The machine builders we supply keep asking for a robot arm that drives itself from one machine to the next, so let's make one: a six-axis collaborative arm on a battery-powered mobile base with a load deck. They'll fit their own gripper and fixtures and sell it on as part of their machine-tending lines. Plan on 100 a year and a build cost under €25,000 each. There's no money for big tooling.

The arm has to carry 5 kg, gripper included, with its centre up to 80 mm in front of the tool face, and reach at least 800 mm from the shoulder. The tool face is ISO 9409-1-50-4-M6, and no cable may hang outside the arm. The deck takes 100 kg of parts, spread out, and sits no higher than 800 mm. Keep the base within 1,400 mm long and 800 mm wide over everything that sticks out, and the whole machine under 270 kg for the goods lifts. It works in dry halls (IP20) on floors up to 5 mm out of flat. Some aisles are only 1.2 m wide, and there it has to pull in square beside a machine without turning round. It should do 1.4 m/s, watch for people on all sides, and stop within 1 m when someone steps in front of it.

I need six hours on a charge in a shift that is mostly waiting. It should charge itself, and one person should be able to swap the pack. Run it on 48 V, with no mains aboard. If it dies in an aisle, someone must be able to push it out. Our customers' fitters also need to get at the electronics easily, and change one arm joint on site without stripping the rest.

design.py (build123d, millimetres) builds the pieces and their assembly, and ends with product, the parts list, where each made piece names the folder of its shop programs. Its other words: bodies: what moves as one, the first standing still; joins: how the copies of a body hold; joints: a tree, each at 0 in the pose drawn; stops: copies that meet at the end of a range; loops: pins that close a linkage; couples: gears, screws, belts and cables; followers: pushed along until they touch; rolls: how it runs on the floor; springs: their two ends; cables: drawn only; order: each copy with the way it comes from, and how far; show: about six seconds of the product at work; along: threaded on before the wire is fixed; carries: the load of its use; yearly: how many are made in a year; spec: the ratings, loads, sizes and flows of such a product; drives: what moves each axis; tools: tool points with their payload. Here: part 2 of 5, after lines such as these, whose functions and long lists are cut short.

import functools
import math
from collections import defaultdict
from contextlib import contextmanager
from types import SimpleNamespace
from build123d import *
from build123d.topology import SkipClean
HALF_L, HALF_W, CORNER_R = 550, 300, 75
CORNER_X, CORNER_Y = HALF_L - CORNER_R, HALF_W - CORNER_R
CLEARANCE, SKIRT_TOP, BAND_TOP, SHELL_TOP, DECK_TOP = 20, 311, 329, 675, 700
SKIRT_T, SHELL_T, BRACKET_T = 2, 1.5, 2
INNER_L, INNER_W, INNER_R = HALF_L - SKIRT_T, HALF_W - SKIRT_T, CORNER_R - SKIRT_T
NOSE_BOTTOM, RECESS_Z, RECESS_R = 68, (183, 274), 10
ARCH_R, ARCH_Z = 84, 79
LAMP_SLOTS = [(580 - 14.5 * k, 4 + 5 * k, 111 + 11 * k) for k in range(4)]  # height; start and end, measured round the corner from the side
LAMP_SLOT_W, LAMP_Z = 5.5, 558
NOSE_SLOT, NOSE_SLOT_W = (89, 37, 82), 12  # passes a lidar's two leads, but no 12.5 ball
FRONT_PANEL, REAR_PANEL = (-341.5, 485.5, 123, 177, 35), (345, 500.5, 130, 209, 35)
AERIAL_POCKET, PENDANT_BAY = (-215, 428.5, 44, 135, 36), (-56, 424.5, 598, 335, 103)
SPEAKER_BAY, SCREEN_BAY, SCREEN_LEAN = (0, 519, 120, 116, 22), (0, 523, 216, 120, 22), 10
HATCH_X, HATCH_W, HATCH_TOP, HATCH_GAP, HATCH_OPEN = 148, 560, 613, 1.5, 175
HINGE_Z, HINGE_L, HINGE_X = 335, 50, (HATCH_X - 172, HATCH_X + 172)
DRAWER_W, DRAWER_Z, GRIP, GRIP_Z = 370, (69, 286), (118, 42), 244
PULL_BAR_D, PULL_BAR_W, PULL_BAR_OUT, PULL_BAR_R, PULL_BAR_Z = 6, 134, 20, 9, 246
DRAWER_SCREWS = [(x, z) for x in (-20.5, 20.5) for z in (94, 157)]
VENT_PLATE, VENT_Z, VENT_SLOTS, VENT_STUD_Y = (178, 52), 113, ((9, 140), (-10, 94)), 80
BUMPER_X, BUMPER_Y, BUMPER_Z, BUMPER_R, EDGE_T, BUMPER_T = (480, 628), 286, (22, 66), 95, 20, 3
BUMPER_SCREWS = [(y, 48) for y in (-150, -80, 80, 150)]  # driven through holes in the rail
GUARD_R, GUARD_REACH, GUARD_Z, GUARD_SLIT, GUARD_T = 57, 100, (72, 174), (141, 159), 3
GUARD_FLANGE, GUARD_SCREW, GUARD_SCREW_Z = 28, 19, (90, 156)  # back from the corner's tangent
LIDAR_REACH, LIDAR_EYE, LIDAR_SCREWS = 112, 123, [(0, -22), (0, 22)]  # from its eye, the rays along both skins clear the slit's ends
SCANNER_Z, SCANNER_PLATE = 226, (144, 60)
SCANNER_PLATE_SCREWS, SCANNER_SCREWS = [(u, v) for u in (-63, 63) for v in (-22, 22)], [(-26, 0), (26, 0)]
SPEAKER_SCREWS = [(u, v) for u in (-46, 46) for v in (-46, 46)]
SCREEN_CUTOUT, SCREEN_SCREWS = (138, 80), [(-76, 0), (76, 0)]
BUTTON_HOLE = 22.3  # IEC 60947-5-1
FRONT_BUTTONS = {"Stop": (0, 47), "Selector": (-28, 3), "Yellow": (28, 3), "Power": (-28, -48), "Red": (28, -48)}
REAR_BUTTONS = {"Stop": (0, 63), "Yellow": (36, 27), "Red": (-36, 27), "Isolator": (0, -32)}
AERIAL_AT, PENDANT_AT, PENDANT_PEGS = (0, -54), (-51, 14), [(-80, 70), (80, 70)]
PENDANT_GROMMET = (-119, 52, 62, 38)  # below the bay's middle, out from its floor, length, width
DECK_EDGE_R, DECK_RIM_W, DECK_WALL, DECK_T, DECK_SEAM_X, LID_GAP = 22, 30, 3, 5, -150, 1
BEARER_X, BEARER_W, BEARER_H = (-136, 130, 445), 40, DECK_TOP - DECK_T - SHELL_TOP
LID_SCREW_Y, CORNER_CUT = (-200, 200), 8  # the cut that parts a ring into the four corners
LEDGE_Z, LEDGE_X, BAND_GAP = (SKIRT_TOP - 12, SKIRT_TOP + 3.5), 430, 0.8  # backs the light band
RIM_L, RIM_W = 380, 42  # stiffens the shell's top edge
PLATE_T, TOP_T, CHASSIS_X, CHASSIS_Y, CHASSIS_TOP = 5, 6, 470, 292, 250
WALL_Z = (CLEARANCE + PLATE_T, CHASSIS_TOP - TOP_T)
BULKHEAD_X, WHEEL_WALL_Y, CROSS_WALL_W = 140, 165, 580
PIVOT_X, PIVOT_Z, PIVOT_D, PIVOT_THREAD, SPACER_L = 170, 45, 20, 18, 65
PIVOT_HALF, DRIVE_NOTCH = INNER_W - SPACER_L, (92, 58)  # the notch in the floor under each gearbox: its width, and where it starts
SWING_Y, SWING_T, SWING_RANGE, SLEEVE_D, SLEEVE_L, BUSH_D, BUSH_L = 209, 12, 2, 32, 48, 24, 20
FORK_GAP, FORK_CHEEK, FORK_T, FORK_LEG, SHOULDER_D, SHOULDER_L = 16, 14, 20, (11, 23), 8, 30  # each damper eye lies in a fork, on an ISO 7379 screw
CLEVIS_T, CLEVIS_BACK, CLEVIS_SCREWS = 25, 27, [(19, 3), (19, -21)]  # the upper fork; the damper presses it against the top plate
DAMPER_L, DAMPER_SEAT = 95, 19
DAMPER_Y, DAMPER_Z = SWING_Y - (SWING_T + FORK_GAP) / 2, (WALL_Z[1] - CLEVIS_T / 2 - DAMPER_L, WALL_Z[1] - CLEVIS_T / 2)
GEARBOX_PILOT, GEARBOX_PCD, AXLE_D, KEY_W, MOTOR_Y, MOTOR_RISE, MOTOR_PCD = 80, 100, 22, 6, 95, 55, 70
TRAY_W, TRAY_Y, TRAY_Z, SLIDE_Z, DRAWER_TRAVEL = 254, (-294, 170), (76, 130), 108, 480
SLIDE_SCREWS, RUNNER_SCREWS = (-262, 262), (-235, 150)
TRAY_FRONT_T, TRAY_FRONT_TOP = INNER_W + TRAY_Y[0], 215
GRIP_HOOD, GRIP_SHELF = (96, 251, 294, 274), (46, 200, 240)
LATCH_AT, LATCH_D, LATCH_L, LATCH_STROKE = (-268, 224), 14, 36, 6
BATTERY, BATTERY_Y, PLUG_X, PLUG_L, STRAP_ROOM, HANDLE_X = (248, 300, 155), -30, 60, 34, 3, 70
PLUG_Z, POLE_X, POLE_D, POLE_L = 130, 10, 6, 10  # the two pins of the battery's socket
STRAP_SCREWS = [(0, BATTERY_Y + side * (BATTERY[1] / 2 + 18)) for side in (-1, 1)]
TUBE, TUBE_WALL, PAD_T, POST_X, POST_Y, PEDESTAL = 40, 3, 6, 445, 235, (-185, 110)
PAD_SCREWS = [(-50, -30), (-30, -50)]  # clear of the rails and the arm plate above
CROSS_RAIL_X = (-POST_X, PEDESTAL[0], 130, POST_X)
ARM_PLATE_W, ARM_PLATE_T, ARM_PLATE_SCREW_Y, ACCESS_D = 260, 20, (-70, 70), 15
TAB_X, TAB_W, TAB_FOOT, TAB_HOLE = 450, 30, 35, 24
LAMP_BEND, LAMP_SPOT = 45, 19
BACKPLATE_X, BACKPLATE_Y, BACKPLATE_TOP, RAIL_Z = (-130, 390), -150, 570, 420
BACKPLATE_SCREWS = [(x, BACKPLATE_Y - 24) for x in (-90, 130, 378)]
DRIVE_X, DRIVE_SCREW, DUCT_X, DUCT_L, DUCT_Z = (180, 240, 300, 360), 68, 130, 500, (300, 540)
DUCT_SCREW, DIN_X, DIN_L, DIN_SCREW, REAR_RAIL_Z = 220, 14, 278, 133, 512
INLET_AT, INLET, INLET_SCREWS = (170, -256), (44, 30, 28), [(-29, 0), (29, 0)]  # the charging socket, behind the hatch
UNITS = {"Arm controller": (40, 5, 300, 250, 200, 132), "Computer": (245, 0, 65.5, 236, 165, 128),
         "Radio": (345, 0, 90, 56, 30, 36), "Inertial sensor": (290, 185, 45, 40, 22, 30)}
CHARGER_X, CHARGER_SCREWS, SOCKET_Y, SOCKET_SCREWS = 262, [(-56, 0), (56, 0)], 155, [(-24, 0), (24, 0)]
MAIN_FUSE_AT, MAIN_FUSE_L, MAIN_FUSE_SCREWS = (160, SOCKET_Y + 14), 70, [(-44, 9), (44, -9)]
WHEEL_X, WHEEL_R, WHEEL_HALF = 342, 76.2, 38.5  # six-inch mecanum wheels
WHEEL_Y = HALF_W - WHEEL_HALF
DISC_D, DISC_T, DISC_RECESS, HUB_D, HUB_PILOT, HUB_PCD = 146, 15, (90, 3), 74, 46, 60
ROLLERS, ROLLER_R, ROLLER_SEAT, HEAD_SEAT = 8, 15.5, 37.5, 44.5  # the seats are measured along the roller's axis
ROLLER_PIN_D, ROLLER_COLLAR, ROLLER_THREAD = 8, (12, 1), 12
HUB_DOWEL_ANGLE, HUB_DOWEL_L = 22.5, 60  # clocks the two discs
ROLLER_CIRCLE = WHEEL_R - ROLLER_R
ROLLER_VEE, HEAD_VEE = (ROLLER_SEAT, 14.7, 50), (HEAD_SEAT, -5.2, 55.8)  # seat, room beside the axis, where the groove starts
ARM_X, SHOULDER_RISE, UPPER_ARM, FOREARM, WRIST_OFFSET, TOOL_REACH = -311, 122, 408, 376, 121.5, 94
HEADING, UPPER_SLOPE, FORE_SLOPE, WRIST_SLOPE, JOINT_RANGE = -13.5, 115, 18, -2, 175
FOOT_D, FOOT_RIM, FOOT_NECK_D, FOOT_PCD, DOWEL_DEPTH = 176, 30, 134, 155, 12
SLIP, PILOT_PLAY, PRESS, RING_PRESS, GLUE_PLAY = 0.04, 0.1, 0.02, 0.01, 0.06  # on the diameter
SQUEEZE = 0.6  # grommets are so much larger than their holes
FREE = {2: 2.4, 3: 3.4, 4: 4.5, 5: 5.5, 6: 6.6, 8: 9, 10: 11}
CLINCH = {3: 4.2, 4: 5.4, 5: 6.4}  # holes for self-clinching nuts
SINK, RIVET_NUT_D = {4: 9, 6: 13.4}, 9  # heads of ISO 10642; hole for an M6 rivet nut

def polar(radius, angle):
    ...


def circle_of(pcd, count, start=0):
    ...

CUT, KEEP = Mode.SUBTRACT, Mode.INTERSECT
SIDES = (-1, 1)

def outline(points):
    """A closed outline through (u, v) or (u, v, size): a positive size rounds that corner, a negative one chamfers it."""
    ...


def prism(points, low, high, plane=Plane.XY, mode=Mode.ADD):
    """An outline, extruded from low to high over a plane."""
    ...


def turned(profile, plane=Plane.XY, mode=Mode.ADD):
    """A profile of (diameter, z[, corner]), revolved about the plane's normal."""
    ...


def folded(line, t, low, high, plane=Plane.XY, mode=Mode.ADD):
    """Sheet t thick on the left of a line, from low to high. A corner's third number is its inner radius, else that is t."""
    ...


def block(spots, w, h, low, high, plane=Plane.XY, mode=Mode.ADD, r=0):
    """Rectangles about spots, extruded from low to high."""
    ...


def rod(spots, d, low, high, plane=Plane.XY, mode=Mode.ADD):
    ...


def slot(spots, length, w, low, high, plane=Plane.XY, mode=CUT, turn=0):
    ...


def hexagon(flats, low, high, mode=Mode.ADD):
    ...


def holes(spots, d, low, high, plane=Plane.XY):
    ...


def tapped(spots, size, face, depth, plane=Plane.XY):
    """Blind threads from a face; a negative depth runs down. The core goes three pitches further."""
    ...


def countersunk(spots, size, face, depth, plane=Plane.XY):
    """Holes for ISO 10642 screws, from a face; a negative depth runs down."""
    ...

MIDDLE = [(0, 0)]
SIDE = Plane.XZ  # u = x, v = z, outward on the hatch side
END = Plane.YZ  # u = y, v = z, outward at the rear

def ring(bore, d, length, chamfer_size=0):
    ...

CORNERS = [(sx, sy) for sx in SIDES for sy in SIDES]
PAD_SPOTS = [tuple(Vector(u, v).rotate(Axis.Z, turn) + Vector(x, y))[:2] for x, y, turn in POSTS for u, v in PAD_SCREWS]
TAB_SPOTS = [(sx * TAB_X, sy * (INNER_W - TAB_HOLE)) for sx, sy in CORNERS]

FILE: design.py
CLEVIS_SPOTS = [(sx * (WHEEL_X + u), sy * (SWING_Y - SWING_T / 2 + v)) for sx, sy in CORNERS for u, v in CLEVIS_SCREWS]
UNIT_SPOTS = {name: [(x, y + side * ear) for side in SIDES] for name, (x, y, *_, ear) in UNITS.items()}
RISER_X, RISER, BATTERY_LEAD_D = 428, (130, 36), 26  # cable ways through the top plate


def make_floor_plate():
    well, points, (w, start) = WHEEL_WALL_Y + 12, [], DRIVE_NOTCH
    notch = [(WHEEL_X + w / 2, well, 2), (WHEEL_X + w / 2, start, 10), (WHEEL_X - w / 2, start, 10), (WHEEL_X - w / 2, well, 2)]
    quarter = [(CHASSIS_X, CHASSIS_Y, 4), (440, CHASSIS_Y, 4), (440, well, 10), *notch, (BULKHEAD_X + PLATE_T, well, 2), (BULKHEAD_X + PLATE_T, CHASSIS_Y, 4)]
    for sx, sy in ((1, 1), (-1, 1), (-1, -1), (1, -1)):
        points += [(sx * x, sy * y, r) for x, y, r in quarter][::sx * sy]
    with BuildPart() as part:
        prism(points, 0, PLATE_T)
        block([(CHARGER_X, 0)], 90, 76, 0, PLATE_T, mode=CUT, r=4)
        holes([(CHARGER_X + u, v) for u, v in CHARGER_SCREWS], 5, 0, PLATE_T)
    return part.part


def make_top_plate():
    with BuildPart() as part:
        block(MIDDLE, 2 * CHASSIS_X, 2 * CHASSIS_Y, 0, TOP_T, r=4)
        block([(0, -CHASSIS_Y)], GRIP[0] + 70, 80, 0, TOP_T, mode=CUT, r=10)  # room for the fingers behind the drawer's grip
        block([(sx * WHEEL_X, sy * MOTOR_Y) for sx, sy in CORNERS], 100, 84, 0, TOP_T, mode=CUT, r=10)
        slot([(side * RISER_X, 0) for side in SIDES], *RISER, 0, TOP_T, turn=90)
        holes([(PLUG_X, SOCKET_Y + 14)], BATTERY_LEAD_D, 0, TOP_T)
        holes([(PLUG_X + u, SOCKET_Y + 14 + v) for u, v in SOCKET_SCREWS], FREE[5], 0, TOP_T)
        holes([(CHARGER_X + u, v) for u, v in CHARGER_SCREWS], ACCESS_D, 0, TOP_T)
        holes(PAD_SPOTS + TAB_SPOTS, 6, 0, TOP_T)
        countersunk(CLEVIS_SPOTS, 6, TOP_T, -TOP_T)
        holes(BACKPLATE_SCREWS + sum(UNIT_SPOTS.values(), []), 5, 0, TOP_T)
        for (x, y), spots in ((MAIN_FUSE_AT, MAIN_FUSE_SCREWS), (INLET_AT, INLET_SCREWS)):
            holes([(x + u, y + v) for u, v in spots], 5, 0, TOP_T)
    return part.part


def make_grip_hood():
    """Stands over the top plate's cut, open below and in front."""
    (half, back, front, top), t = GRIP_HOOD, BRACKET_T
    with BuildPart() as part:
        folded([(-half, CHASSIS_TOP), (-half, top), (half, top), (half, CHASSIS_TOP)], t, back + t, front, SIDE)
        folded([(-front, top), (-back, top), (-back, CHASSIS_TOP)], t, t - half, half - t, END)
    return part.part


def make_riser_grommet():
    length, w = RISER
    with BuildPart() as part:
        slot(MIDDLE, length + SQUEEZE, w + SQUEEZE, -TOP_T, 0, mode=Mode.ADD, turn=90)
        slot(MIDDLE, length + 6, w + 6, 0, 2, mode=Mode.ADD, turn=90)
        slot(MIDDLE, length - 5, w - 5, -TOP_T, 2, turn=90)
    return part.part


def make_battery_grommet():
    d = BATTERY_LEAD_D
    with BuildPart() as part:
        turned([(d - 6, -TOP_T), (d + SQUEEZE, -TOP_T, -0.5), (d + SQUEEZE, 0), (d + 6, 0), (d + 6, 2), (d - 6, 2)])
    return part.part


def cross_wall(windows, spots, d):
    """u runs across the vehicle, v is the height over the floor."""
    with BuildPart() as part:
        block([(0, sum(WALL_Z) / 2)], CROSS_WALL_W, WALL_Z[1] - WALL_Z[0], 0, PLATE_T)
        for u, v, w, h in windows:
            block([(u, v)], w, h, 0, PLATE_T, mode=CUT, r=15)
        holes(spots, d, 0, PLATE_T)
    return part.part


def make_bulkhead():
    with BuildPart() as part:
        add(cross_wall([(0, 180, 260, 70)], [(y, SLIDE_Z) for y in SLIDE_SCREWS], FREE[4]))
        slot([LATCH_AT], 13, 10, 0, PLATE_T, turn=90)
    return part.part


def make_end_wall():
    return cross_wall([(0, 152, 260, 164)], BUMPER_SCREWS, 6)


def make_wheel_wall():
    """u = x, v = z. The gearbox swings in its arch."""
    (low, high), start, end = WALL_Z, BULKHEAD_X + PLATE_T, CHASSIS_X - PLATE_T
    with BuildPart() as part:
        prism([(start, low), (WHEEL_X - 50, low), (WHEEL_X - 50, 150, 12), (WHEEL_X + 50, 150, 12), (WHEEL_X + 50, low), (end, low), (end, high), (start, high)], -PLATE_T / 2, PLATE_T / 2)
        holes([(PIVOT_X, PIVOT_Z)], PIVOT_D, -PLATE_T, PLATE_T)
    return part.part


def eye_holes():
    """The seat and the thread of a damper's screw."""
    holes(MIDDLE, 6, FORK_GAP, FORK_GAP + FORK_CHEEK, SIDE)
    holes(MIDDLE, SHOULDER_D, -SWING_T, SHOULDER_L - SWING_T, SIDE)


def make_damper_clevis():
    """Both cheeks in one piece, finished before it is screwed under the top plate. Its threads go through, so that it fits either way up."""
    near, back = FORK_LEG[0], FORK_GAP + FORK_CHEEK
    with BuildPart() as part:
        prism([(-near, SWING_T, 2), (-near, 0), (near, 0, 2), (near, -FORK_GAP, 2), (-near, -FORK_GAP), (-near, -back, 2),
               (CLEVIS_BACK, -back, 6), (CLEVIS_BACK, SWING_T, 6)], -CLEVIS_T / 2, CLEVIS_T / 2)
        eye_holes()
        holes(CLEVIS_SCREWS, 6, -CLEVIS_T / 2, CLEVIS_T / 2)
    return part.part


def make_damper_fork():
    """Its leg is welded to a swing arm at y = 0; its cheek holds the far end of the damper's screw."""
    (near, far), back = FORK_LEG, FORK_GAP + FORK_CHEEK
    with BuildPart() as part:
        prism([(near, 0), (near, -FORK_GAP, 2), (-near, -FORK_GAP), (-near, -back, 2), (far, -back, 6), (far, 0)], -FORK_T / 2, FORK_T / 2)
        eye_holes()
    return part.part


def make_pivot_shaft():
    """Ground bar, h9. With the skirt's spacers off its ends it slides out of one swing arm, and that drive drops out through the floor."""
    with BuildPart() as part:
        rod(MIDDLE, PIVOT_D - SLIP, -PIVOT_HALF, PIVOT_HALF)
        for side in SIDES:
            tapped(MIDDLE, 10, side * PIVOT_HALF, -side * PIVOT_THREAD)
    return part.part


def make_skirt_spacer():
    """A plain tube on the skirt's screw; with that drawn, it drops out below."""
    return ring(FREE[10], PIVOT_D, SPACER_L)


SWING_AXLE, SWING_EYE = (WHEEL_X - PIVOT_X, WHEEL_R - PIVOT_Z), (WHEEL_X - PIVOT_X, DAMPER_Z[0] - PIVOT_Z)


def make_swing_arm():
    (x, y), eye, half = SWING_AXLE, SWING_EYE[1], FORK_LEG[1] + 7
    with BuildPart() as part:
        prism([(-23, -24, 21), (x + 50, y - 48, 12), (x + 50, y + 48, 12), (x + half, eye + 11, 8), (x - 12, eye + 11, 8), (x - 50, y + 48, 12), (-23, 20, 21)], -SWING_T / 2, SWING_T / 2)
        holes(MIDDLE, SLEEVE_D, -SWING_T, SWING_T)
        holes([SWING_AXLE], GEARBOX_PILOT, -SWING_T, SWING_T)
        holes([(x + u, y + v) for u, v in circle_of(GEARBOX_PCD, 4, 45)], 6, -SWING_T, SWING_T)
        holes([SWING_EYE], SHOULDER_D, -SWING_T, SWING_T)
    return part.part


def make_pivot_sleeve():
    return ring(BUSH_D, SLEEVE_D - 0.1, SLEEVE_L, 0.5)


def make_shaft_collar():
    with BuildPart() as part:
        turned([(PIVOT_D, 0), (32, 0, -0.5), (32, 14, -0.5), (PIVOT_D, 14)])
        holes([(0, 7)], 6, 0, 16, END)
    return part.part


DAMPER_STROKE = SWING_AXLE[0] * math.sin(math.radians(SWING_RANGE))


def make_damper_body():
    """Hangs from its eye at the origin; the piston has its stroke each way."""
    with BuildPart() as part:
        turned([(0, -6), (14, -6), (14, 3 - DAMPER_SEAT), (38, 3 - DAMPER_SEAT), (38, -DAMPER_SEAT), (22, -DAMPER_SEAT), (22, -64), (8.1, -64), (8.1, -44 - DAMPER_STROKE),
                (16.1, -44 - DAMPER_STROKE), (16.1, -34 + DAMPER_STROKE), (0, -34 + DAMPER_STROKE)])
        rod(MIDDLE, 18, -7.9, 7.9, SIDE)
        holes(MIDDLE, 8.05, -8, 8, SIDE)
    return part.part


def make_damper_rod():
    with BuildPart() as part:
        turned([(0, 6), (14, 6), (14, DAMPER_SEAT - 3), (38, DAMPER_SEAT - 3), (38, DAMPER_SEAT), (8, DAMPER_SEAT), (8, DAMPER_L - 44), (16, DAMPER_L - 44), (16, DAMPER_L - 34), (0, DAMPER_L - 34)])
        rod(MIDDLE, 18, -7.9, 7.9, SIDE)
        holes(MIDDLE, 8.05, -8, 8, SIDE)
    return part.part


def make_shoulder_screw():
    d, top = SHOULDER_D - 0.02, SHOULDER_L + 5.5
    with BuildPart() as part:
        turned([(0, -11), (6, -11, -0.5), (6, 0), (d, 0), (d, SHOULDER_L), (13, SHOULDER_L), (13, top, -0.5), (0, top)])
        hexagon(4, top - 3.5, top, CUT)
    return part.part


# The gearbox is drawn about the wheel's middle, z outward and y up
GEARBOX_FACE, MOTOR_OFFSET, AXLE_END, KEY_L = SWING_Y - SWING_T / 2 - WHEEL_Y, MOTOR_Y - WHEEL_Y, 22, 45
MOTOR_PLANE = Plane((0, MOTOR_RISE, MOTOR_OFFSET), (1, 0, 0), (0, 1, 0))
KEY_PLANE = Plane((AXLE_D / 2 - 3.5, 0, -8), (0, 0, 1), (1, 0, 0))  # DIN 6885 key, 6 x 6


def make_gearbox():
    face, pilot = GEARBOX_FACE, GEARBOX_PILOT - SLIP
    with BuildPart() as part:
        turned([(0, MOTOR_OFFSET + 35), (80, MOTOR_OFFSET + 35, -2), (80, face - 5), (pilot, face - 4), (pilot, face + 10, -0.5), (0, face + 10)])
        block(MIDDLE, 90, 90, face - 10, face, r=6)
        block(MIDDLE, 70, 70, MOTOR_OFFSET - 35, MOTOR_OFFSET + 35, r=13)
        block(MIDDLE, 60, 60, -25, 0, MOTOR_PLANE, r=4)
        turned([(0, MOTOR_OFFSET + 4), (30.1, MOTOR_OFFSET + 4), (30.1, face - 30), (40.1, face - 30), (40.1, face - 20), (30.1, face - 20), (30.1, face + 10), (0, face + 10)], mode=CUT)
        holes(circle_of(GEARBOX_PCD, 4, 45), FREE[6], face - 10, face)
        turned([(0, 0), (50, 0), (50, -4), (24.1, -4), (24.1, -19.95), (30.1, -19.95), (30.1, -26.05), (24.1, -26.05), (24.1, -50), (0, -50)], MOTOR_PLANE, CUT)
        holes(circle_of(MOTOR_PCD, 4, 45), 4, -12, 0, MOTOR_PLANE)
    return part.part


def make_gearbox_shaft():
    face, d = GEARBOX_FACE, AXLE_D - PRESS
    with BuildPart() as part:
        turned([(0, MOTOR_OFFSET + 6.2), (12, MOTOR_OFFSET + 6.2), (24, MOTOR_OFFSET + 12.2), (24, MOTOR_OFFSET + 20), (30, MOTOR_OFFSET + 20), (30, face - 29.95), (40, face - 29.95), (40, face - 20.05), (30, face - 20.05), (30, -WHEEL_HALF), (d, -WHEEL_HALF), (d, AXLE_END, -1), (8, AXLE_END), (8, AXLE_END - 20), (0, AXLE_END - 20)])
        slot(MIDDLE, KEY_L, KEY_W, 0, KEY_W, KEY_PLANE)
    return part.part


def make_gearbox_input():
    """The keyed hollow shaft that takes the motor's, with the pitch cone of its bevel pinion."""
    with BuildPart() as part:
        turned([(14, -4, -0.5), (24, -4), (24, -20), (30, -20), (30, -26), (24, -26), (24, 12.2 - MOTOR_RISE), (12, 6.2 - MOTOR_RISE), (0, 6.2 - MOTOR_RISE), (0, -31), (14, -31)])
        block([(5, 0)], 8.6, 5, -31, 0, mode=CUT)
    return part.part


def make_key():
    with BuildPart() as part:
        slot(MIDDLE, KEY_L, KEY_W, 0, KEY_W, mode=Mode.ADD)
    return part.part


SERVO_L = 150


def make_wheel_servo():
    with BuildPart() as part:
        block(MIDDLE, 60, 60, 0, SERVO_L, r=3)
        block(circle_of(MOTOR_PCD + 6, 4, 45), 14, 14, 8, SERVO_L, mode=CUT, r=4)
        turned([(0, 0), (50 - SLIP, 0), (50 - SLIP, -3), (0, -3)])
        turned([(0, -3), (15.1, -3), (15.1, 19.95), (30.6, 19.95), (30.6, 85.05), (0, 85.05)], mode=CUT)
        holes(circle_of(MOTOR_PCD, 4, 45), FREE[4], 0, 8)
    return part.part


def make_servo_rotor():
    with BuildPart() as part:
        turned([(0, -30), (14 - PRESS, -30, -0.5), (14 - PRESS, -3), (15, -3), (15, 20), (30, 20), (30, 85), (0, 85)])
        block([(6.5, 0)], 5, 5, -28, -6)
    return part.part


# ================================================================ mecanum wheels
def vee_apex(vee, hand):
    """Where a groove's two 45 degree flanks meet: across the wheel's radius, and along its axis."""
    seat, room, _ = vee
    return hand * (seat - room) / math.sqrt(2), (seat + room) / math.sqrt(2)


def vee_grooves(vee, hand, way):
    """Eight grooves with cone ends, open toward way along z. One flank of each is square to its roller."""
    (y, z), start, depth = vee_apex(vee, hand), vee[2], DISC_T
    with BuildPart() as groove:
        prism([(y, z), (y + depth, z + way * depth), (y - depth, z + way * depth)], start, DISC_D / 2, END)
        revolve(END.offset(start) * outline([(y, z), (y + depth, z + way * depth), (y, z + way * depth)]), Axis((start, y, 0), (0, 0, 1)), 180)
    with PolarLocations(0, ROLLERS):
        add(groove.part, mode=CUT)


def roller_plane(hand, k):
    """The middle of a roller, with z along its axle toward the wheel's outside."""
    return Plane(Rot(0, 0, 360 * k / ROLLERS) * Plane((ROLLER_CIRCLE, 0, 0), (1, 0, 0), (0, hand, 1)).location)


HUB_DOWEL = polar(HUB_PCD / 2, HUB_DOWEL_ANGLE)


def wheel_disc(hand):
    """The rollers' pins end in the inner grooves; their screws' heads lie in the outer ones, within the rim."""
    low, (recess_d, recess) = WHEEL_HALF - DISC_T, DISC_RECESS
    with BuildPart() as part:
        turned([(HUB_PILOT, low, -0.5), (DISC_D, low, -0.5), (DISC_D, WHEEL_HALF, -0.5), (recess_d, WHEEL_HALF), (recess_d - 4, WHEEL_HALF - recess), (HUB_PILOT, WHEEL_HALF - recess)])
        vee_grooves(ROLLER_VEE, hand, -1)
        vee_grooves(HEAD_VEE, hand, 1)
        for k in range(ROLLERS):
            holes(MIDDLE, 5.1, ROLLER_SEAT - 1, HEAD_SEAT + 1, roller_plane(hand, k))
        holes(circle_of(HUB_PCD, 8), FREE[4], low, WHEEL_HALF)
        holes([HUB_DOWEL], 6, low, HUB_DOWEL_L / 2 + 1.5)
    return part.part


def make_right_wheel_disc():
    return wheel_disc(1)


def make_left_wheel_disc():
    return wheel_disc(-1)


KEYWAY_TO = AXLE_D / 2 + 2.8


def make_wheel_hub():
    shoulder, pilot = WHEEL_HALF - DISC_T, HUB_PILOT - SLIP
    half = [(AXLE_D, WHEEL_HALF, -0.5), (pilot, WHEEL_HALF, -1), (pilot, shoulder), (HUB_D, shoulder, -0.5)]
    with BuildPart() as part:
        turned(half + [(d, -z, *corner) for d, z, *corner in half[::-1]])
        block([(KEYWAY_TO / 2, 0)], KEYWAY_TO, KEY_W, -WHEEL_HALF, WHEEL_HALF, mode=CUT)
        tapped(circle_of(HUB_PCD, 8), 4, shoulder, -9)
        tapped(circle_of(HUB_PCD, 8), 4, -shoulder, 9)
        holes([HUB_DOWEL], 6 - PRESS, -shoulder, shoulder)
    return part.part


def make_roller():
    """The barrel follows the wheel's round outline."""
    end, bore = ROLLER_SEAT - ROLLER_COLLAR[1] - 0.1, ROLLER_PIN_D / 2 + 0.03
    with BuildPart() as part:
        with BuildSketch(Plane.XZ):
            with BuildLine():
                ThreePointArc((10.4, -end), (ROLLER_R, 0), (10.4, end))
                Polyline((10.4, end), (bore, end), (bore, -end), (10.4, -end))
            make_face()
        revolve(axis=Axis.Z)
    return part.part


def make_roller_pin():
    """The race of the roller's needles, with a collar behind each thrust bearing."""
    d, t = ROLLER_COLLAR
    half = [(0, ROLLER_SEAT - ROLLER_THREAD), (5, ROLLER_SEAT - ROLLER_THREAD), (5, ROLLER_SEAT), (d, ROLLER_SEAT), (d, ROLLER_SEAT - t), (ROLLER_PIN_D, ROLLER_SEAT - t)]
    with BuildPart() as part:
        turned(half + [(across, -z) for across, z in half[::-1]])
    return part.part


def make_hub_washer():
    return ring(FREE[8], 34, 4, 0.5)


# ================================================================ battery drawer
def make_battery_tray():
    """A channel whose sides rise toward the front, to brace the front plate and carry the latch."""
    (front, back), (low, high), half, t, ear = TRAY_Y, TRAY_Z, TRAY_W / 2, BRACKET_T, LATCH_AT[1] + 14
    with BuildPart() as part:
        folded([(-half, ear), (-half, low), (half, low), (half, ear)], t, -back, -front, SIDE)
        prism([(front, low), (back, low), (back, high, 5), (front + 110, high, 10), (front + 48, ear, 8), (front, ear, 5)], -half, half, END, KEEP)
        holes([(y, SLIDE_Z) for y in RUNNER_SCREWS], FREE[4], -half, half, END)
        holes([LATCH_AT], LATCH_D + 0.2, 0, half, END)
        holes(STRAP_SCREWS, CLINCH[4], low, low + t)
    return part.part


def make_tray_front():
    with BuildPart() as part:
        block([(0, (TRAY_Z[0] + TRAY_FRONT_TOP) / 2)], TRAY_W, TRAY_FRONT_TOP - TRAY_Z[0], -TRAY_FRONT_T, 0, r=4)
        holes(DRAWER_SCREWS, 4, -TRAY_FRONT_T, 0)
    return part.part


def make_grip_shelf():
    """Floor and back of the room for the fingers, between the tray's sides."""
    (depth, low, high), front, half = GRIP_SHELF, TRAY_Y[0], TRAY_W / 2 - BRACKET_T
    with BuildPart() as part:
        folded([(front, low), (front + depth, low), (front + depth, high)], BRACKET_T, -half, half, END)
    return part.part


def make_latch_body():
    with BuildPart() as part:
        turned([(4.1, 0), (LATCH_D, 0), (LATCH_D, LATCH_L, -0.5), (8.1, LATCH_L), (8.1, 20), (11.1, 20), (11.1, 10), (4.1, 10)])
    return part.part


def make_latch_bolt():
    """Its bevel looks toward +x, the way the drawer shuts."""
    collar, tip = 10 + LATCH_STROKE, LATCH_L + LATCH_STROKE
    with BuildPart() as part:
        turned([(0, -18), (20, -18, 3), (20, -11), (10, -8), (10, 0), (4, 0), (4, collar), (11, collar), (11, 19.9), (8, 19.9), (8, tip), (0, tip)])
        prism([(-3.5, tip), (4, tip - 5.2), (4, tip)], -4, 4, SIDE, CUT)
    return part.part


def make_battery_strap():
    half, high = BATTERY[1] / 2 + 0.7, BATTERY[2] + STRAP_ROOM
    with BuildPart() as part:
        folded([(-half - 28, 0), (-half, 0), (-half, high), (half, high), (half, 0), (half + 28, 0)], BRACKET_T, -15, 15, END)
        slot([(x, y - BATTERY_Y) for x, y in STRAP_SCREWS], FREE[4] + 2, FREE[4], 0, BRACKET_T, turn=90)
    return part.part


def make_drawer_front():
    low, high = DRAWER_Z[0] + 5, DRAWER_Z[1] - 2.5
    with BuildPart() as part:
        block([(0, (low + high) / 2)], DRAWER_W - 4, high - low, 0, SKIRT_T, r=2)
        slot([(0, GRIP_Z)], *GRIP, 0, SKIRT_T)
        holes(DRAWER_SCREWS, FREE[4], 0, SKIRT_T)
    return part.part


def make_pull_bar():
    """Runs across behind the drawer's grip; z = 0 is the back of the drawer's front."""
    half = PULL_BAR_W / 2
    with BuildPart() as part:
        with BuildLine() as path:
            FilletPolyline((-half, 0, 0), (-half, 0, -PULL_BAR_OUT), (half, 0, -PULL_BAR_OUT), (half, 0, 0), radius=PULL_BAR_R)
        with BuildSketch(Pos(-half, 0)) as section:
            Circle(PULL_BAR_D / 2)
        sweep(section.sketch, path.line)
    return part.part


SLIDE_T = BULKHEAD_X - TRAY_W / 2


def make_slide_rail():
    """x runs along y of the vehicle, z away from the bulkhead."""
    with BuildPart() as part:
        block(MIDDLE, 550, 44, 0, SLIDE_T - 2)
        prism([(-18.1, 6), (18.1, 6), (18.1, 9.1), (13.1, 9.1), (13.1, SLIDE_T), (-13.1, SLIDE_T), (-13.1, 9.1), (-18.1, 9.1)], -275, 275, END, CUT)
        block(MIDDLE, DRAWER_TRAVEL + 20, 11, 3, 7, mode=CUT)
        holes([(x, 0) for x in SLIDE_SCREWS], 4, 0, 6)
    return part.part


def make_slide_runner():
    with BuildPart() as part:
        prism([(-18, 6.1), (18, 6.1), (18, 9), (13, 9), (13, SLIDE_T), (-13, SLIDE_T), (-13, 9), (-18, 9)], -275, 275, END)
        block([(DRAWER_TRAVEL / 2, 0)], 20, 10, 3.5, 7)
        holes([(x, 0) for x in RUNNER_SCREWS], 4, 6, SLIDE_T)
    return part.part


def make_battery():
    w, length, high = BATTERY
    with BuildPart() as part:
        block([(0, high / 2)], w, high, -length / 2, length / 2, SIDE, r=4)
        block([(PLUG_X, PLUG_Z)], 44, 22, -length / 2 - PLUG_L, -length / 2, SIDE, r=3)
        holes([(PLUG_X + side * POLE_X, PLUG_Z) for side in SIDES], POLE_D, 0, POLE_L + 1, SIDE.offset(-length / 2 - PLUG_L))
        block([(side * HANDLE_X, 0) for side in SIDES], 76, 120, high - 34, high, mode=CUT, r=8)
        block([(side * HANDLE_X, high - 5) for side in SIDES], 18, 10, -60, 60, SIDE, r=3)
    return part.part


def make_battery_socket():
    """Hangs under the top plate; the battery's plug runs onto its two floating pins as the drawer shuts."""
    z = TRAY_Z[0] + BRACKET_T + PLUG_Z - WALL_Z[1]
    with BuildPart() as part:
        block([(0, 8)], 64, 46, -58, 0, r=3)
        block([(0, z)], 48, 26, -2, 16, SIDE, CUT, r=3)
        rod([(side * POLE_X, z) for side in SIDES], POLE_D, -2, POLE_L, SIDE)
        holes([(u, 14 + v) for u, v in SOCKET_SCREWS], 5, -12, 0)
    return part.part


def make_main_fuse():
    with BuildPart() as part:
        block(MIDDLE, MAIN_FUSE_L, 28, 0, 28, r=3)
        block(MIDDLE, MAIN_FUSE_L + 32, 32, 0, 3, r=4)
        holes(MAIN_FUSE_SCREWS, FREE[5], 0, 3)
    return part.part


def make_charging_socket():
    """Its shrouded mouth looks up, and takes the charger's plug one way only."""
    w, depth, high = INLET
    with BuildPart() as part:
        block(MIDDLE, w, depth, 0, high, r=3)
        block(MIDDLE, w + 28, depth, 0, 3, r=4)
        prism([(-18, -8), (18, -8), (18, 8, -4), (-18, 8, -4)], high - 14, high, mode=CUT)
        holes(INLET_SCREWS, FREE[5], 0, 3)
    return part.part


def make_charging_block():
    with BuildPart() as part:
        block(MIDDLE, 130, 84, 0, 7, r=5)
        block(MIDDLE, 86, 72, -2, 22, r=3)
        holes(CHARGER_SCREWS, FREE[5], 0, 7)
    return part.part


def slab(w, h, t, r=0):
    with BuildPart() as part:
        block(MIDDLE, w, h, 0, t, r=r)
    return part.part


# ================================================================ upper frame and deck
POST_L, LONG_RAIL_L, CROSS_RAIL_L = SHELL_TOP - TUBE - CHASSIS_TOP - PAD_T, 2 * POST_X + TUBE, 2 * POST_Y - TUBE


def square_tube(length, drilled, d):
    """Along z about its middle; the holes are in the wall toward -y."""
    with BuildPart() as part:
        block(MIDDLE, TUBE, TUBE, -length / 2, length / 2, r=TUBE_WALL + 1)
        block(MIDDLE, TUBE - 2 * TUBE_WALL, TUBE - 2 * TUBE_WALL, -length / 2, length / 2, mode=CUT, r=1)
        holes([(0, z) for z in drilled], d, 0, TUBE, SIDE)
    return part.part


def make_post():
    return square_tube(POST_L, (0,), 4.5)  # with a vent for welding


def make_long_rail():
    return square_tube(LONG_RAIL_L, BEARER_X, RIVET_NUT_D)


def make_cross_rail():
    """The arm plate's screws pass the lower wall, and clamp the upper one alone."""
    with BuildPart() as part:
        add(square_tube(CROSS_RAIL_L, ARM_PLATE_SCREW_Y, FREE[8]))
        holes([(0, z) for z in ARM_PLATE_SCREW_Y], ACCESS_D, -TUBE, 0, SIDE)
    return part.part


def make_post_pad():
    with BuildPart() as part:
        prism([(23, 23, 4), (-22, 23, 4), (-61, -33, 4), (-33, -61, 4), (23, -22, 4)], 0, PAD_T)
        holes(PAD_SCREWS, FREE[6], 0, PAD_T)
    return part.part


LAMP_PLANE = Plane((LAMP_BEND + LAMP_SPOT / math.sqrt(2), -LAMP_SPOT / math.sqrt(2), 0), (0, 0, 1), (1, 1, 0))


def make_lamp_bracket():
    """Lies on a post's side and turns its lamp toward the corner."""
    run, drop = polar(LAMP_SPOT + 14, -45)
    with BuildPart() as part:
        folded([(0, 0), (LAMP_BEND, 0), (LAMP_BEND + run, drop)], BRACKET_T, -15, 15)
        holes(MIDDLE, CLINCH[5], 0, BRACKET_T, LAMP_PLANE)
    return part.part


FOOT_TURN = HEADING - 90


def make_arm_plate():
    """The origin lies on the first axis."""
    with BuildPart() as part:
        block([((PEDESTAL[0] - POST_X) / 2 - ARM_X, 0)], POST_X + PEDESTAL[0] + TUBE, ARM_PLATE_W, 0, ARM_PLATE_T, r=12)
        holes(MIDDLE, 60, 0, ARM_PLATE_T)
        holes(circle_of(FOOT_PCD, 4, FOOT_TURN + 45) + [(x - ARM_X, y) for x in CROSS_RAIL_X[:2] for y in ARM_PLATE_SCREW_Y], 8, 0, ARM_PLATE_T)
        holes(circle_of(FOOT_PCD, 2, FOOT_TURN), 6 - PRESS, 0, ARM_PLATE_T)
    return part.part


DECK_SCREWS, LID_SCREWS = ([(x, y) for x in BEARER_X for y in across] for across in ((-POST_Y, POST_Y), LID_SCREW_Y))

DECK_L, DECK_W, DECK_R = HALF_L - DECK_RIM_W, HALF_W - DECK_RIM_W, CORNER_R - DECK_RIM_W  # inside the rim, from the middle


def rim_section(inset):
    """The outside of the rim's extrusion, or its hollow; u runs outward from its inner face."""
    outer, top = DECK_RIM_W - inset, DECK_TOP - SHELL_TOP - inset
    return [(inset, inset, 0.8), (outer, inset, 0.8), (outer, top, DECK_EDGE_R - 1.5 * inset), (inset, top, 0.8)]


def deck_rim(half):
    with BuildPart() as part:
        prism(rim_section(0), -half, half)
        prism(rim_section(DECK_WALL), -half, half, mode=CUT)
    return part.part


def make_deck_side():
    return deck_rim(CORNER_X + CORNER_CUT / 2)


def make_deck_end():
    return deck_rim(CORNER_Y + CORNER_CUT / 2)


def make_deck_corner():
    """A quarter of a turned ring."""
    middle = (CORNER_R + CORNER_CUT) / 2
    with BuildPart() as part:
        turned([(2 * (DECK_R + u), v, r if v else 0) for u, v, r in rim_section(0)])
        block([(middle, middle)], CORNER_R, CORNER_R, 0, DECK_TOP - SHELL_TOP, mode=KEEP)
    return part.part


def make_deck_bearer():
    """Along z about its middle, with its top toward +y. The deck's screws pass the upper wall, and clamp the lower one alone."""
    with BuildPart() as part:
        block(MIDDLE, BEARER_W, BEARER_H, -DECK_W, DECK_W, r=DECK_WALL + 1)
        block(MIDDLE, BEARER_W - 2 * DECK_WALL, BEARER_H - 2 * DECK_WALL, -DECK_W, DECK_W, mode=CUT, r=1)
        holes([(0, side * POST_Y) for side in SIDES], FREE[6], 0, BEARER_H, SIDE)
        holes([(0, side * POST_Y) for side in SIDES], ACCESS_D, -BEARER_H, 0, SIDE)
        holes([(0, z) for z in LID_SCREW_Y], RIVET_NUT_D, -BEARER_H, 0, SIDE)
    return part.part


def make_deck():
    """The fixed panel round the arm's foot; it lies on the arm plate."""
    with BuildPart() as part:
        prism([(DECK_SEAM_X, DECK_W), (-DECK_L, DECK_W, DECK_R), (-DECK_L, -DECK_W, DECK_R), (DECK_SEAM_X, -DECK_W)], -DECK_T, 0)
        holes([(ARM_X, 0)], FOOT_D + 2, -DECK_T, 0)
    return part.part


def make_deck_lid():
    """Lies flush; with its screws out it is pushed up through the hatch, and lays open controller, computer, radio, inertial sensor and main fuse."""
    start, end, half, r = DECK_SEAM_X + LID_GAP, DECK_L - LID_GAP, DECK_W - LID_GAP, DECK_R - LID_GAP
    with BuildPart() as part:
        prism([(start, -half, 2), (end, -half, r), (end, half, r), (start, half, 2)], -DECK_T, 0)
        countersunk(LID_SCREWS, 6, 0, -DECK_T)
    return part.part


# ================================================================ skirt, band and shell
def end_wrap(t, low, high, left=CORNER_X, right=CORNER_X):
    """Sheet rolled round both corners of the +x end, from x = left on the +y side to x = right on the -y side."""
    folded([(left, INNER_W), (INNER_L, INNER_W, INNER_R), (INNER_L, -INNER_W, INNER_R), (right, -INNER_W)], t, low, high)


def corner_slot(z, start, end, w):
    """A round-ended slot in both corners of the +x end, from start to end along the skin."""
    quarter = math.pi * CORNER_R / 2
    for sy in SIDES:
        def across(run):
            out = Vector(0, sy, 0).rotate(Axis.Z, -sy * math.degrees(min(run, quarter) / CORNER_R))
            return Vector(CORNER_X, sy * (CORNER_Y - max(run - quarter, 0)), z) + out * CORNER_R, out
        first, last = start + w / 2, end - w / 2
        spot, out = across(first)
        with BuildSketch(Plane(spot, out, out.cross(Vector(0, 0, 1)))) as section:
            Rectangle(12, w)
        revolve(section.sketch, Axis((CORNER_X, sy * CORNER_Y, 0), (0, 0, -sy)), math.degrees((min(last, quarter) - first) / CORNER_R), mode=CUT)
        if last > quarter:
            block([(sy * (CORNER_Y - (last - quarter) / 2), z)], last - quarter, w, HALF_L - 6, HALF_L + 6, END, CUT)
        for run in (first, last):
            spot, out = across(run)
            holes(MIDDLE, w, -6, 6, Plane(spot, (0, 0, 1), out))


def opening(bay, low, high, plane=Plane.XY, turn=1):
    u, v, w, h, _ = bay
    block([(turn * u, v)], w, h, low, high, plane, CUT, r=1)


def skirt_side(drawer):
    """Seen from outside: u runs to the right, v is the height over the floor."""
    with BuildPart() as part:
        block([(0, (CLEARANCE + SKIRT_TOP) / 2)], 2 * CORNER_X, SKIRT_TOP - CLEARANCE, 0, SKIRT_T)
        slot([(side * WHEEL_X, 0) for side in SIDES], 2 * (ARCH_Z + ARCH_R), 2 * ARCH_R, 0, SKIRT_T, turn=90)
        holes([(side * PIVOT_X, PIVOT_Z) for side in SIDES], FREE[10], 0, SKIRT_T)
        holes([(CORNER_X - GUARD_SCREW, z) for z in GUARD_SCREW_Z], CLINCH[4], 0, SKIRT_T)
        if drawer:
            opening((0, sum(DRAWER_Z) / 2, DRAWER_W, DRAWER_Z[1] - DRAWER_Z[0], 0), 0, SKIRT_T)
        else:
            opening(PENDANT_BAY, 0, SKIRT_T, turn=-1)
    return part.part


def make_drawer_skirt():
    return skirt_side(True)


def make_pendant_skirt():
    return skirt_side(False)


def recess_line(end):
    """The end recess seen from the side, with its two coves."""
    (low, high), back = RECESS_Z, CORNER_X + SKIRT_T
    return [(end, low), (back, low, RECESS_R), (back, high, RECESS_R), (end, high)]


def make_skirt_nose():
    with BuildPart() as part:
        end_wrap(SKIRT_T, NOSE_BOTTOM, RECESS_Z[0] + RECESS_R)
        prism(recess_line(HALF_L + 1), -HALF_W - 1, HALF_W + 1, SIDE, CUT)
        corner_slot(*NOSE_SLOT, NOSE_SLOT_W)
        block([(0, VENT_Z)], 144, 32, INNER_L, HALF_L, END, CUT, r=3)
        holes([(side * VENT_STUD_Y, VENT_Z) for side in SIDES], FREE[4], INNER_L, HALF_L, END)
        holes([(GUARD_SCREW - CORNER_Y, z) for z in GUARD_SCREW_Z], CLINCH[4], INNER_L, HALF_L, END)
    return part.part


def make_skirt_brow():
    with BuildPart() as part:
        end_wrap(SKIRT_T, RECESS_Z[1] - RECESS_R, SKIRT_TOP)
        prism(recess_line(HALF_L + 1), -HALF_W - 1, HALF_W + 1, SIDE, CUT)
    return part.part


def make_recess_liner():
    back = CORNER_X + SKIRT_T
    with BuildPart() as part:
        folded(recess_line(INNER_L), SKIRT_T, 0.5 - INNER_W, INNER_W - 0.5, SIDE)
        block(MIDDLE, 2 * INNER_L, 2 * INNER_W, 0, SKIRT_TOP, mode=KEEP, r=INNER_R)
        slot([(0, SCANNER_Z)], 72, 20, CORNER_X, back, END)
        holes([(u, SCANNER_Z + v) for u, v in SCANNER_PLATE_SCREWS], CLINCH[4], CORNER_X, back, END)
    return part.part


def make_end_ledge():
    x, y, r = (size - BRACKET_T for size in (INNER_L, INNER_W, INNER_R))
    with BuildPart() as part:
        folded([(CHASSIS_X - 2, y), (x, y, r), (x, -y, r), (CHASSIS_X - 2, -y)], BRACKET_T, *LEDGE_Z)
    return part.part


def side_ledge(start):
    with BuildPart() as part:
        folded([(INNER_W - 14, LEDGE_Z[0]), (INNER_W, LEDGE_Z[0]), (INNER_W, LEDGE_Z[1])], BRACKET_T, start, LEDGE_X, END)
    return part.part


def make_long_ledge():
    return side_ledge(-LEDGE_X)


def make_short_ledge():
    return side_ledge(PENDANT_BAY[0] + PENDANT_BAY[2] / 2 + 5)


def make_shell_rim():
    return slab(RIM_L, RIM_W, BRACKET_T)


def make_front_band():
    with BuildPart() as part:
        end_wrap(SKIRT_T, SKIRT_TOP, BAND_TOP - BAND_GAP, HATCH_W / 2 - HATCH_X, PENDANT_BAY[2] / 2 - PENDANT_BAY[0])
    return part.part


def make_rear_band():
    with BuildPart() as part:
        end_wrap(SKIRT_T, SKIRT_TOP, BAND_TOP - BAND_GAP, PENDANT_BAY[0] + PENDANT_BAY[2] / 2, HATCH_X - HATCH_W / 2 + 0.5)
    return part.part


def shell_end(bay):
    """One sheet: a slotted belt between two plain ones."""
    low, high = LAMP_SLOTS[-1][0] - 10, LAMP_SLOTS[0][0] + 10
    with BuildPart() as plain:
        end_wrap(SHELL_T, BAND_TOP, low)
        end_wrap(SHELL_T, high, SHELL_TOP)
        opening(bay, INNER_L, HALF_L, END)
    with BuildPart() as part:
        end_wrap(SHELL_T, low, high)
        for lamp_slot in LAMP_SLOTS:
            corner_slot(*lamp_slot, LAMP_SLOT_W)
        opening(bay, INNER_L, HALF_L, END)
        with SkipClean():
            add(plain.part, clean=False)
    return part.part


def make_front_shell():
    return shell_end(SPEAKER_BAY)


def make_rear_shell():
    return shell_end(SCREEN_BAY)


def shell_side(bays, turn):
    with BuildPart() as part:
        block([(0, (BAND_TOP + SHELL_TOP) / 2)], 2 * CORNER_X, SHELL_TOP - BAND_TOP, 0, SHELL_T)
        for bay in bays:
            opening(bay, 0, SHELL_T, turn=turn)
    return part.part


def make_hatch_shell():
    return shell_side([FRONT_PANEL, AERIAL_POCKET, (HATCH_X, HATCH_TOP / 2, HATCH_W, HATCH_TOP, 0)], 1)


def make_pendant_shell():
    return shell_side([PENDANT_BAY, REAR_PANEL], -1)


def recess(bay, lean=0):
    """A four-sided pan behind an opening; z = 0 is its floor, which leans back at the top by lean."""
    (_, _, w, h, depth), t, slope = bay, SHELL_T, math.tan(math.radians(lean))
    folded([(w / 2, depth + h), (w / 2, 0), (-w / 2, 0), (-w / 2, depth + h)], t, t - h / 2, h / 2 - t, SIDE)
    prism([(-h, depth - slope * h), (h, depth + slope * h), (h, depth + 2 * h), (-h, depth + 2 * h)], -w, w, END, CUT)
    folded([(h / 2, depth + slope * h / 2), (h / 2, 0), (-h / 2, 0), (-h / 2, depth - slope * (h / 2 + t))], t, t - w / 2, w / 2 - t, END)


def panel_screws(bay):
    _, _, w, h, _ = bay
    return [(su * (w / 2 - 11), sv * (h / 2 - 11)) for su, sv in CORNERS]


def panel_pan(bay):
    _, _, w, h, _ = bay
    with BuildPart() as part:
        recess(bay)
        block(MIDDLE, w - 22, h - 44, -SHELL_T, 0, mode=CUT, r=5)
        holes(panel_screws(bay), CLINCH[3], -SHELL_T, 0)
    return part.part


def button_plate(bay, spots):
    """Covers the floor of its pan, and comes out with its buttons."""
    _, _, w, h, _ = bay
    with BuildPart() as part:
        block(MIDDLE, w - 4, h - 4, 0, SHELL_T, r=2)
        holes(spots, BUTTON_HOLE, 0, SHELL_T)
        holes(panel_screws(bay), FREE[3], 0, SHELL_T)
    return part.part


def make_front_panel():
    return panel_pan(FRONT_PANEL)


def make_rear_panel():
    return panel_pan(REAR_PANEL)


def make_front_button_plate():
    return button_plate(FRONT_PANEL, FRONT_BUTTONS.values())


def make_rear_button_plate():
    return button_plate(REAR_PANEL, REAR_BUTTONS.values())


def make_aerial_pocket():
    with BuildPart() as part:
        recess(AERIAL_POCKET)
        holes([AERIAL_AT], FREE[6], -SHELL_T, 0)
    return part.part


def make_speaker_bay():
    with BuildPart() as part:
        recess(SPEAKER_BAY)
        holes(SPEAKER_SCREWS, CLINCH[3], -SHELL_T, 0)
        holes(MIDDLE, 64, -SHELL_T, 0)
    return part.part


def make_screen_bay():
    with BuildPart() as part:
        recess(SCREEN_BAY, SCREEN_LEAN)
        block(MIDDLE, *SCREEN_CUTOUT, -SHELL_T, 0, mode=CUT, r=2)
        holes(SCREEN_SCREWS, FREE[3], -SHELL_T, 0)
    return part.part


PEG_SPOTS = [(PENDANT_AT[0] + u, PENDANT_AT[1] + v) for u, v in PENDANT_PEGS]


def make_pendant_bay():
    v, out, length, w = PENDANT_GROMMET
    with BuildPart() as part:
        recess(PENDANT_BAY)
        holes(PEG_SPOTS, FREE[5], -SHELL_T, 0)
        slot([(v, out)], length, w, 0, PENDANT_BAY[2], END, turn=90)
    return part.part


def angle_tab(rise):
    """Its foot lies on z = 0 and points toward -x from the skin at x = 0; the leg goes up or down."""
    line = [(-TAB_FOOT, 0), (0, 0), (0, rise)] if rise > 0 else [(0, rise), (0, BRACKET_T), (-TAB_FOOT, BRACKET_T)]
    with BuildPart() as part:
        folded(line, BRACKET_T, -TAB_W / 2, TAB_W / 2, SIDE)
        holes([(-TAB_HOLE, 0)], FREE[6], 0, BRACKET_T)
    return part.part


def make_skirt_tab():
    return angle_tab(-28)


def make_shell_leg():
    return angle_tab(120)


def make_battery_key():
    """Stands where the plug of a pack that is turned round would come down."""
    return angle_tab(BATTERY[2] - 10)


def make_hatch_sill():
    with BuildPart() as part:
        folded([(0, 0), (20, 0), (20, -16)], BRACKET_T, -HATCH_W / 2 - 6, HATCH_W / 2 + 6, END)
    return part.part


def make_hatch():
    """v = 0 is the hinge line; the top edge is folded in for stiffness."""
    half, high = HATCH_W / 2 - HATCH_GAP, HATCH_TOP - HATCH_GAP - HINGE_Z
    with BuildPart() as part:
        folded([(high, -12), (high, SHELL_T), (-3, SHELL_T)], SHELL_T, -half, half, END)
        block([(x - HATCH_X, 0) for x in HINGE_X], HINGE_L + 2, 12, 0, SHELL_T, mode=CUT)
    return part.part


def make_hinge_base():
    """The axis is x; +y points into the cabinet."""
    with BuildPart() as part:
        prism([(0, -5.7), (2, -5.7), (2, -4), (20, -4), (20, -2), (0, -2)], -HINGE_L / 2, HINGE_L / 2, END)
        rod(MIDDLE, 7, -HINGE_L / 2, HINGE_L / 2, END)
        holes(MIDDLE, 7.6, -13, 13, END)
        rod(MIDDLE, 3, -13, 13, END)
    return part.part


def make_hinge_leaf():
    """Its heel meets the base when the hatch hangs down."""
    with BuildPart() as part:
        rod(MIDDLE, 7, -12.9, 12.9, END)
        prism([(2, 1), (4, 1), (4, 26), (2, 26)], -12.9, 12.9, END)
        prism([(-5.5, 0), (-2, 0), (-2, 2), (-5, 2)], -12.9, 12.9, Plane(END.location * Rot(0, 0, 90 - HATCH_OPEN)))
        holes(MIDDLE, 3.04, -13, 13, END)
    return part.part


CATCH_RISE = 8


def make_catch():
    """Hangs under its tab at z = 0; its magnetic plunger faces +x, below the hatch's folded edge."""
    with BuildPart() as part:
        prism([(-70, 0), (-16, 0), (-16, -16), (0, -16), (0, -30), (-70, -30)], -20, 20, SIDE)
        holes([(-TAB_HOLE, 0)], 6, -16, 0)
    return part.part


def make_vent_plate():
    with BuildPart() as part:
        block(MIDDLE, *VENT_PLATE, 0, BRACKET_T, r=2)
        for v, length in VENT_SLOTS:
            slot([(0, v)], length, 5, 0, BRACKET_T)
        holes([(side * VENT_STUD_Y, 0) for side in SIDES], 4, 0, BRACKET_T)
    return part.part


def make_scanner_plate():
    with BuildPart() as part:
        block(MIDDLE, *SCANNER_PLATE, 0, BRACKET_T, r=3)
        holes(SCANNER_PLATE_SCREWS + SCANNER_SCREWS, FREE[4], 0, BRACKET_T)
        holes(MIDDLE, 14, 0, BRACKET_T)
    return part.part


# ================================================================ bumpers and corner guards
def bumper_line(inset):
    (start, end), half, radius = BUMPER_X, BUMPER_Y - inset, BUMPER_R - inset
    return [(start, half), (end - inset, half, radius), (end - inset, -half, radius), (start, -half)]


def make_bumper_plate():
    end, half, top = BUMPER_X[1] - EDGE_T, BUMPER_Y - EDGE_T, BUMPER_Z[1]
    with BuildPart() as part:
        folded([(end, top), (CHASSIS_X, top), (CHASSIS_X, WALL_Z[0] + 3)], BUMPER_T, -half, half, SIDE)
        block(MIDDLE, 2 * end, 2 * half, 0, top, mode=KEEP, r=BUMPER_R - EDGE_T)
        holes(BUMPER_SCREWS, FREE[6], CHASSIS_X, CHASSIS_X + BUMPER_T, END)
        holes([EDGE_LEAD], 12, top - BUMPER_T, top)
    return part.part


EDGE_LEAD = (510, 40)  # where the switch edge's lead comes up


def make_lead_grommet():
    with BuildPart() as part:
        turned([(6, -1.5), (11, -1.5), (13, 0), (12 + SQUEEZE, 0), (12 + SQUEEZE, BUMPER_T), (15, BUMPER_T), (15, BUMPER_T + 1.5), (6, BUMPER_T + 1.5)])
    return part.part


def make_bumper_rail():
    with BuildPart() as part:
        folded(bumper_line(EDGE_T + BUMPER_T), BUMPER_T, BUMPER_Z[0] + 2, BUMPER_Z[1] - BUMPER_T)
        holes([(EDGE_LEAD[1], sum(BUMPER_Z) / 2)], 10, HALF_L, BUMPER_X[1], END)
        holes(BUMPER_SCREWS, ACCESS_D, HALF_L, BUMPER_X[1], END)
    return part.part


def make_switch_edge():
    with BuildPart() as part:
        folded(bumper_line(EDGE_T), EDGE_T, *BUMPER_Z)
    return part.part


GUARD_DIAGONAL = Plane((0, 0, 0), (1, 1, 0), (0, 0, 1))


def make_guard_wall():
    """The origin is the centre of the cabinet's corner, which lies toward +x +y."""
    inner, (low, high) = GUARD_R - GUARD_T, GUARD_SLIT
    root = CORNER_R - inner * math.sqrt(2)
    nose = [(*tuple(GUARD_DIAGONAL.from_local_coords((GUARD_REACH + inner, side * inner)))[:2], inner) for side in (1, -1)]
    with BuildPart() as part:
        folded([(-GUARD_FLANGE, CORNER_R), (root, CORNER_R), *nose, (CORNER_R, root), (CORNER_R, -GUARD_FLANGE)], GUARD_T, *GUARD_Z)
        block([(GUARD_REACH + 24, 0)], 120, 3 * GUARD_R, low, high, GUARD_DIAGONAL, CUT)
        for plane, side in ((END, 1), (SIDE, -1)):
            countersunk([(-GUARD_SCREW, z) for z in GUARD_SCREW_Z], 4, side * (CORNER_R + GUARD_T), -side * GUARD_T, plane)
    return part.part


def guard_plate(spots):
    inner = GUARD_R - GUARD_T - 0.1
    with BuildPart() as part:
        prism([(60, -inner), (GUARD_REACH + inner, -inner, inner), (GUARD_REACH + inner, inner, inner), (60, inner)], 0, GUARD_T)
        holes(MIDDLE, 2 * CORNER_R + 1, 0, GUARD_T)
        if spots:
            holes([(LIDAR_REACH + u, v) for u, v in spots], FREE[4], 0, GUARD_T)
    return part.part


def make_guard_floor():
    return guard_plate(LIDAR_SCREWS)


def make_guard_lid():
    return guard_plate([])


def make_backplate():
    (start, end), t = BACKPLATE_X, BRACKET_T
    with BuildPart() as part:
        folded([(BACKPLATE_Y - 38, CHASSIS_TOP), (BACKPLATE_Y + t, CHASSIS_TOP), (BACKPLATE_Y + t, BACKPLATE_TOP)], t, start, end, END)
        holes(BACKPLATE_SCREWS, FREE[5], CHASSIS_TOP, CHASSIS_TOP + t)
        holes(DRIVE_SPOTS + DUCT_SPOTS + DIN_SPOTS + REAR_DIN_SPOTS, CLINCH[4], -BACKPLATE_Y - t, -BACKPLATE_Y, SIDE)
    return part.part


def make_backplate_fork():
    """Hangs under a cross rail, and steadies the backplate's top edge."""
    half = [(11, SHELL_TOP - TUBE), (11, BACKPLATE_TOP - 8, 2), (2, BACKPLATE_TOP - 8, -2.5), (2, BACKPLATE_TOP + 6, 1)]
    with BuildPart() as part:
        prism(half + [(-u, *rest) for u, *rest in half[::-1]], 0, BRACKET_T)
    return part.part


DRIVE_SPOTS = [(x, RAIL_Z + side * DRIVE_SCREW) for x in DRIVE_X for side in SIDES]
DUCT_SPOTS = [(DUCT_X + side * DUCT_SCREW, z) for z in DUCT_Z for side in SIDES]
DIN_SPOTS, REAR_DIN_SPOTS = ([(DIN_X + side * DIN_SCREW, z) for side in SIDES] for z in (RAIL_Z, REAR_RAIL_Z))


# ================================================================ bought sensors, controls and switchgear
def make_lidar():
    with BuildPart() as part:
        prism([(-34, -40, 6), (41, -40, 40), (41, 40, 40), (-34, 40, 6)], 0, 58)
        turned([(0, 58), (56, 58), (50, 92, 3), (0, 92)], Plane((LIDAR_EYE - LIDAR_REACH, 0, 0)))
        holes(LIDAR_SCREWS, 4, 0, 8)
    return part.part


def scanner_nose(low, high, inset=0, mode=Mode.ADD):
    """The scanner looks along +z; y is up."""
    r = 29 - inset
    prism([(-r, 26), (r, 26), (r, 42 + r, r), (-r, 42 + r, r)], low, high, SIDE, mode)


SCANNER_WINDOWS, WINDOW_H = (-15.5, 15.5), 22


def make_scanner():
    with BuildPart() as part:
        block(MIDDLE, 75, 60, 0, 26, r=2)
        scanner_nose(-30, 30)
        for v in SCANNER_WINDOWS:
            scanner_nose(v - WINDOW_H / 2, v + WINDOW_H / 2, -1, CUT)
        scanner_nose(-30, 30, 2)
        holes(SCANNER_SCREWS, 4, 0, 9)
        for side in SIDES:
            holes([(-20, 13)], 6, side * 34, side * 38, END)  # the sunk screws of its cover
    return part.part


def make_scanner_window():
    with BuildPart() as part:
        scanner_nose(-WINDOW_H / 2, WINDOW_H / 2)
        scanner_nose(-WINDOW_H, WINDOW_H, 2, CUT)
    return part.part


def make_corner_lamp():
    with BuildPart() as part:
        turned([(0, -6), (5, -6), (5, 0), (62, 0), (62, 42, 14), (0, 42)])
    return part.part


def make_loudspeaker():
    with BuildPart() as part:
        block(MIDDLE, 108, 108, 0, 3, r=5)
        block(MIDDLE, 92, 82, 3, 16, r=4)
        rod(MIDDLE, 60, -28, 0)
        for k in range(-4, 5):
            slot([(0, 7 * k)], 78 - 2 * k * k, 3, 13, 16)
        holes(SPEAKER_SCREWS, FREE[3], 0, 3)
    return part.part


SCREEN_GLASS, PENDANT_GLASS, PENDANT_T, PENDANT_STOP = (106, 58), (252, 202), 46, (146, 99)
PENDANT_DROP = 3.5  # it drops so far behind the heads of its pegs
SLEEVE_PLANE = Plane((142, -112, 30), (0, 0, 1), (1, -0.8, 0))
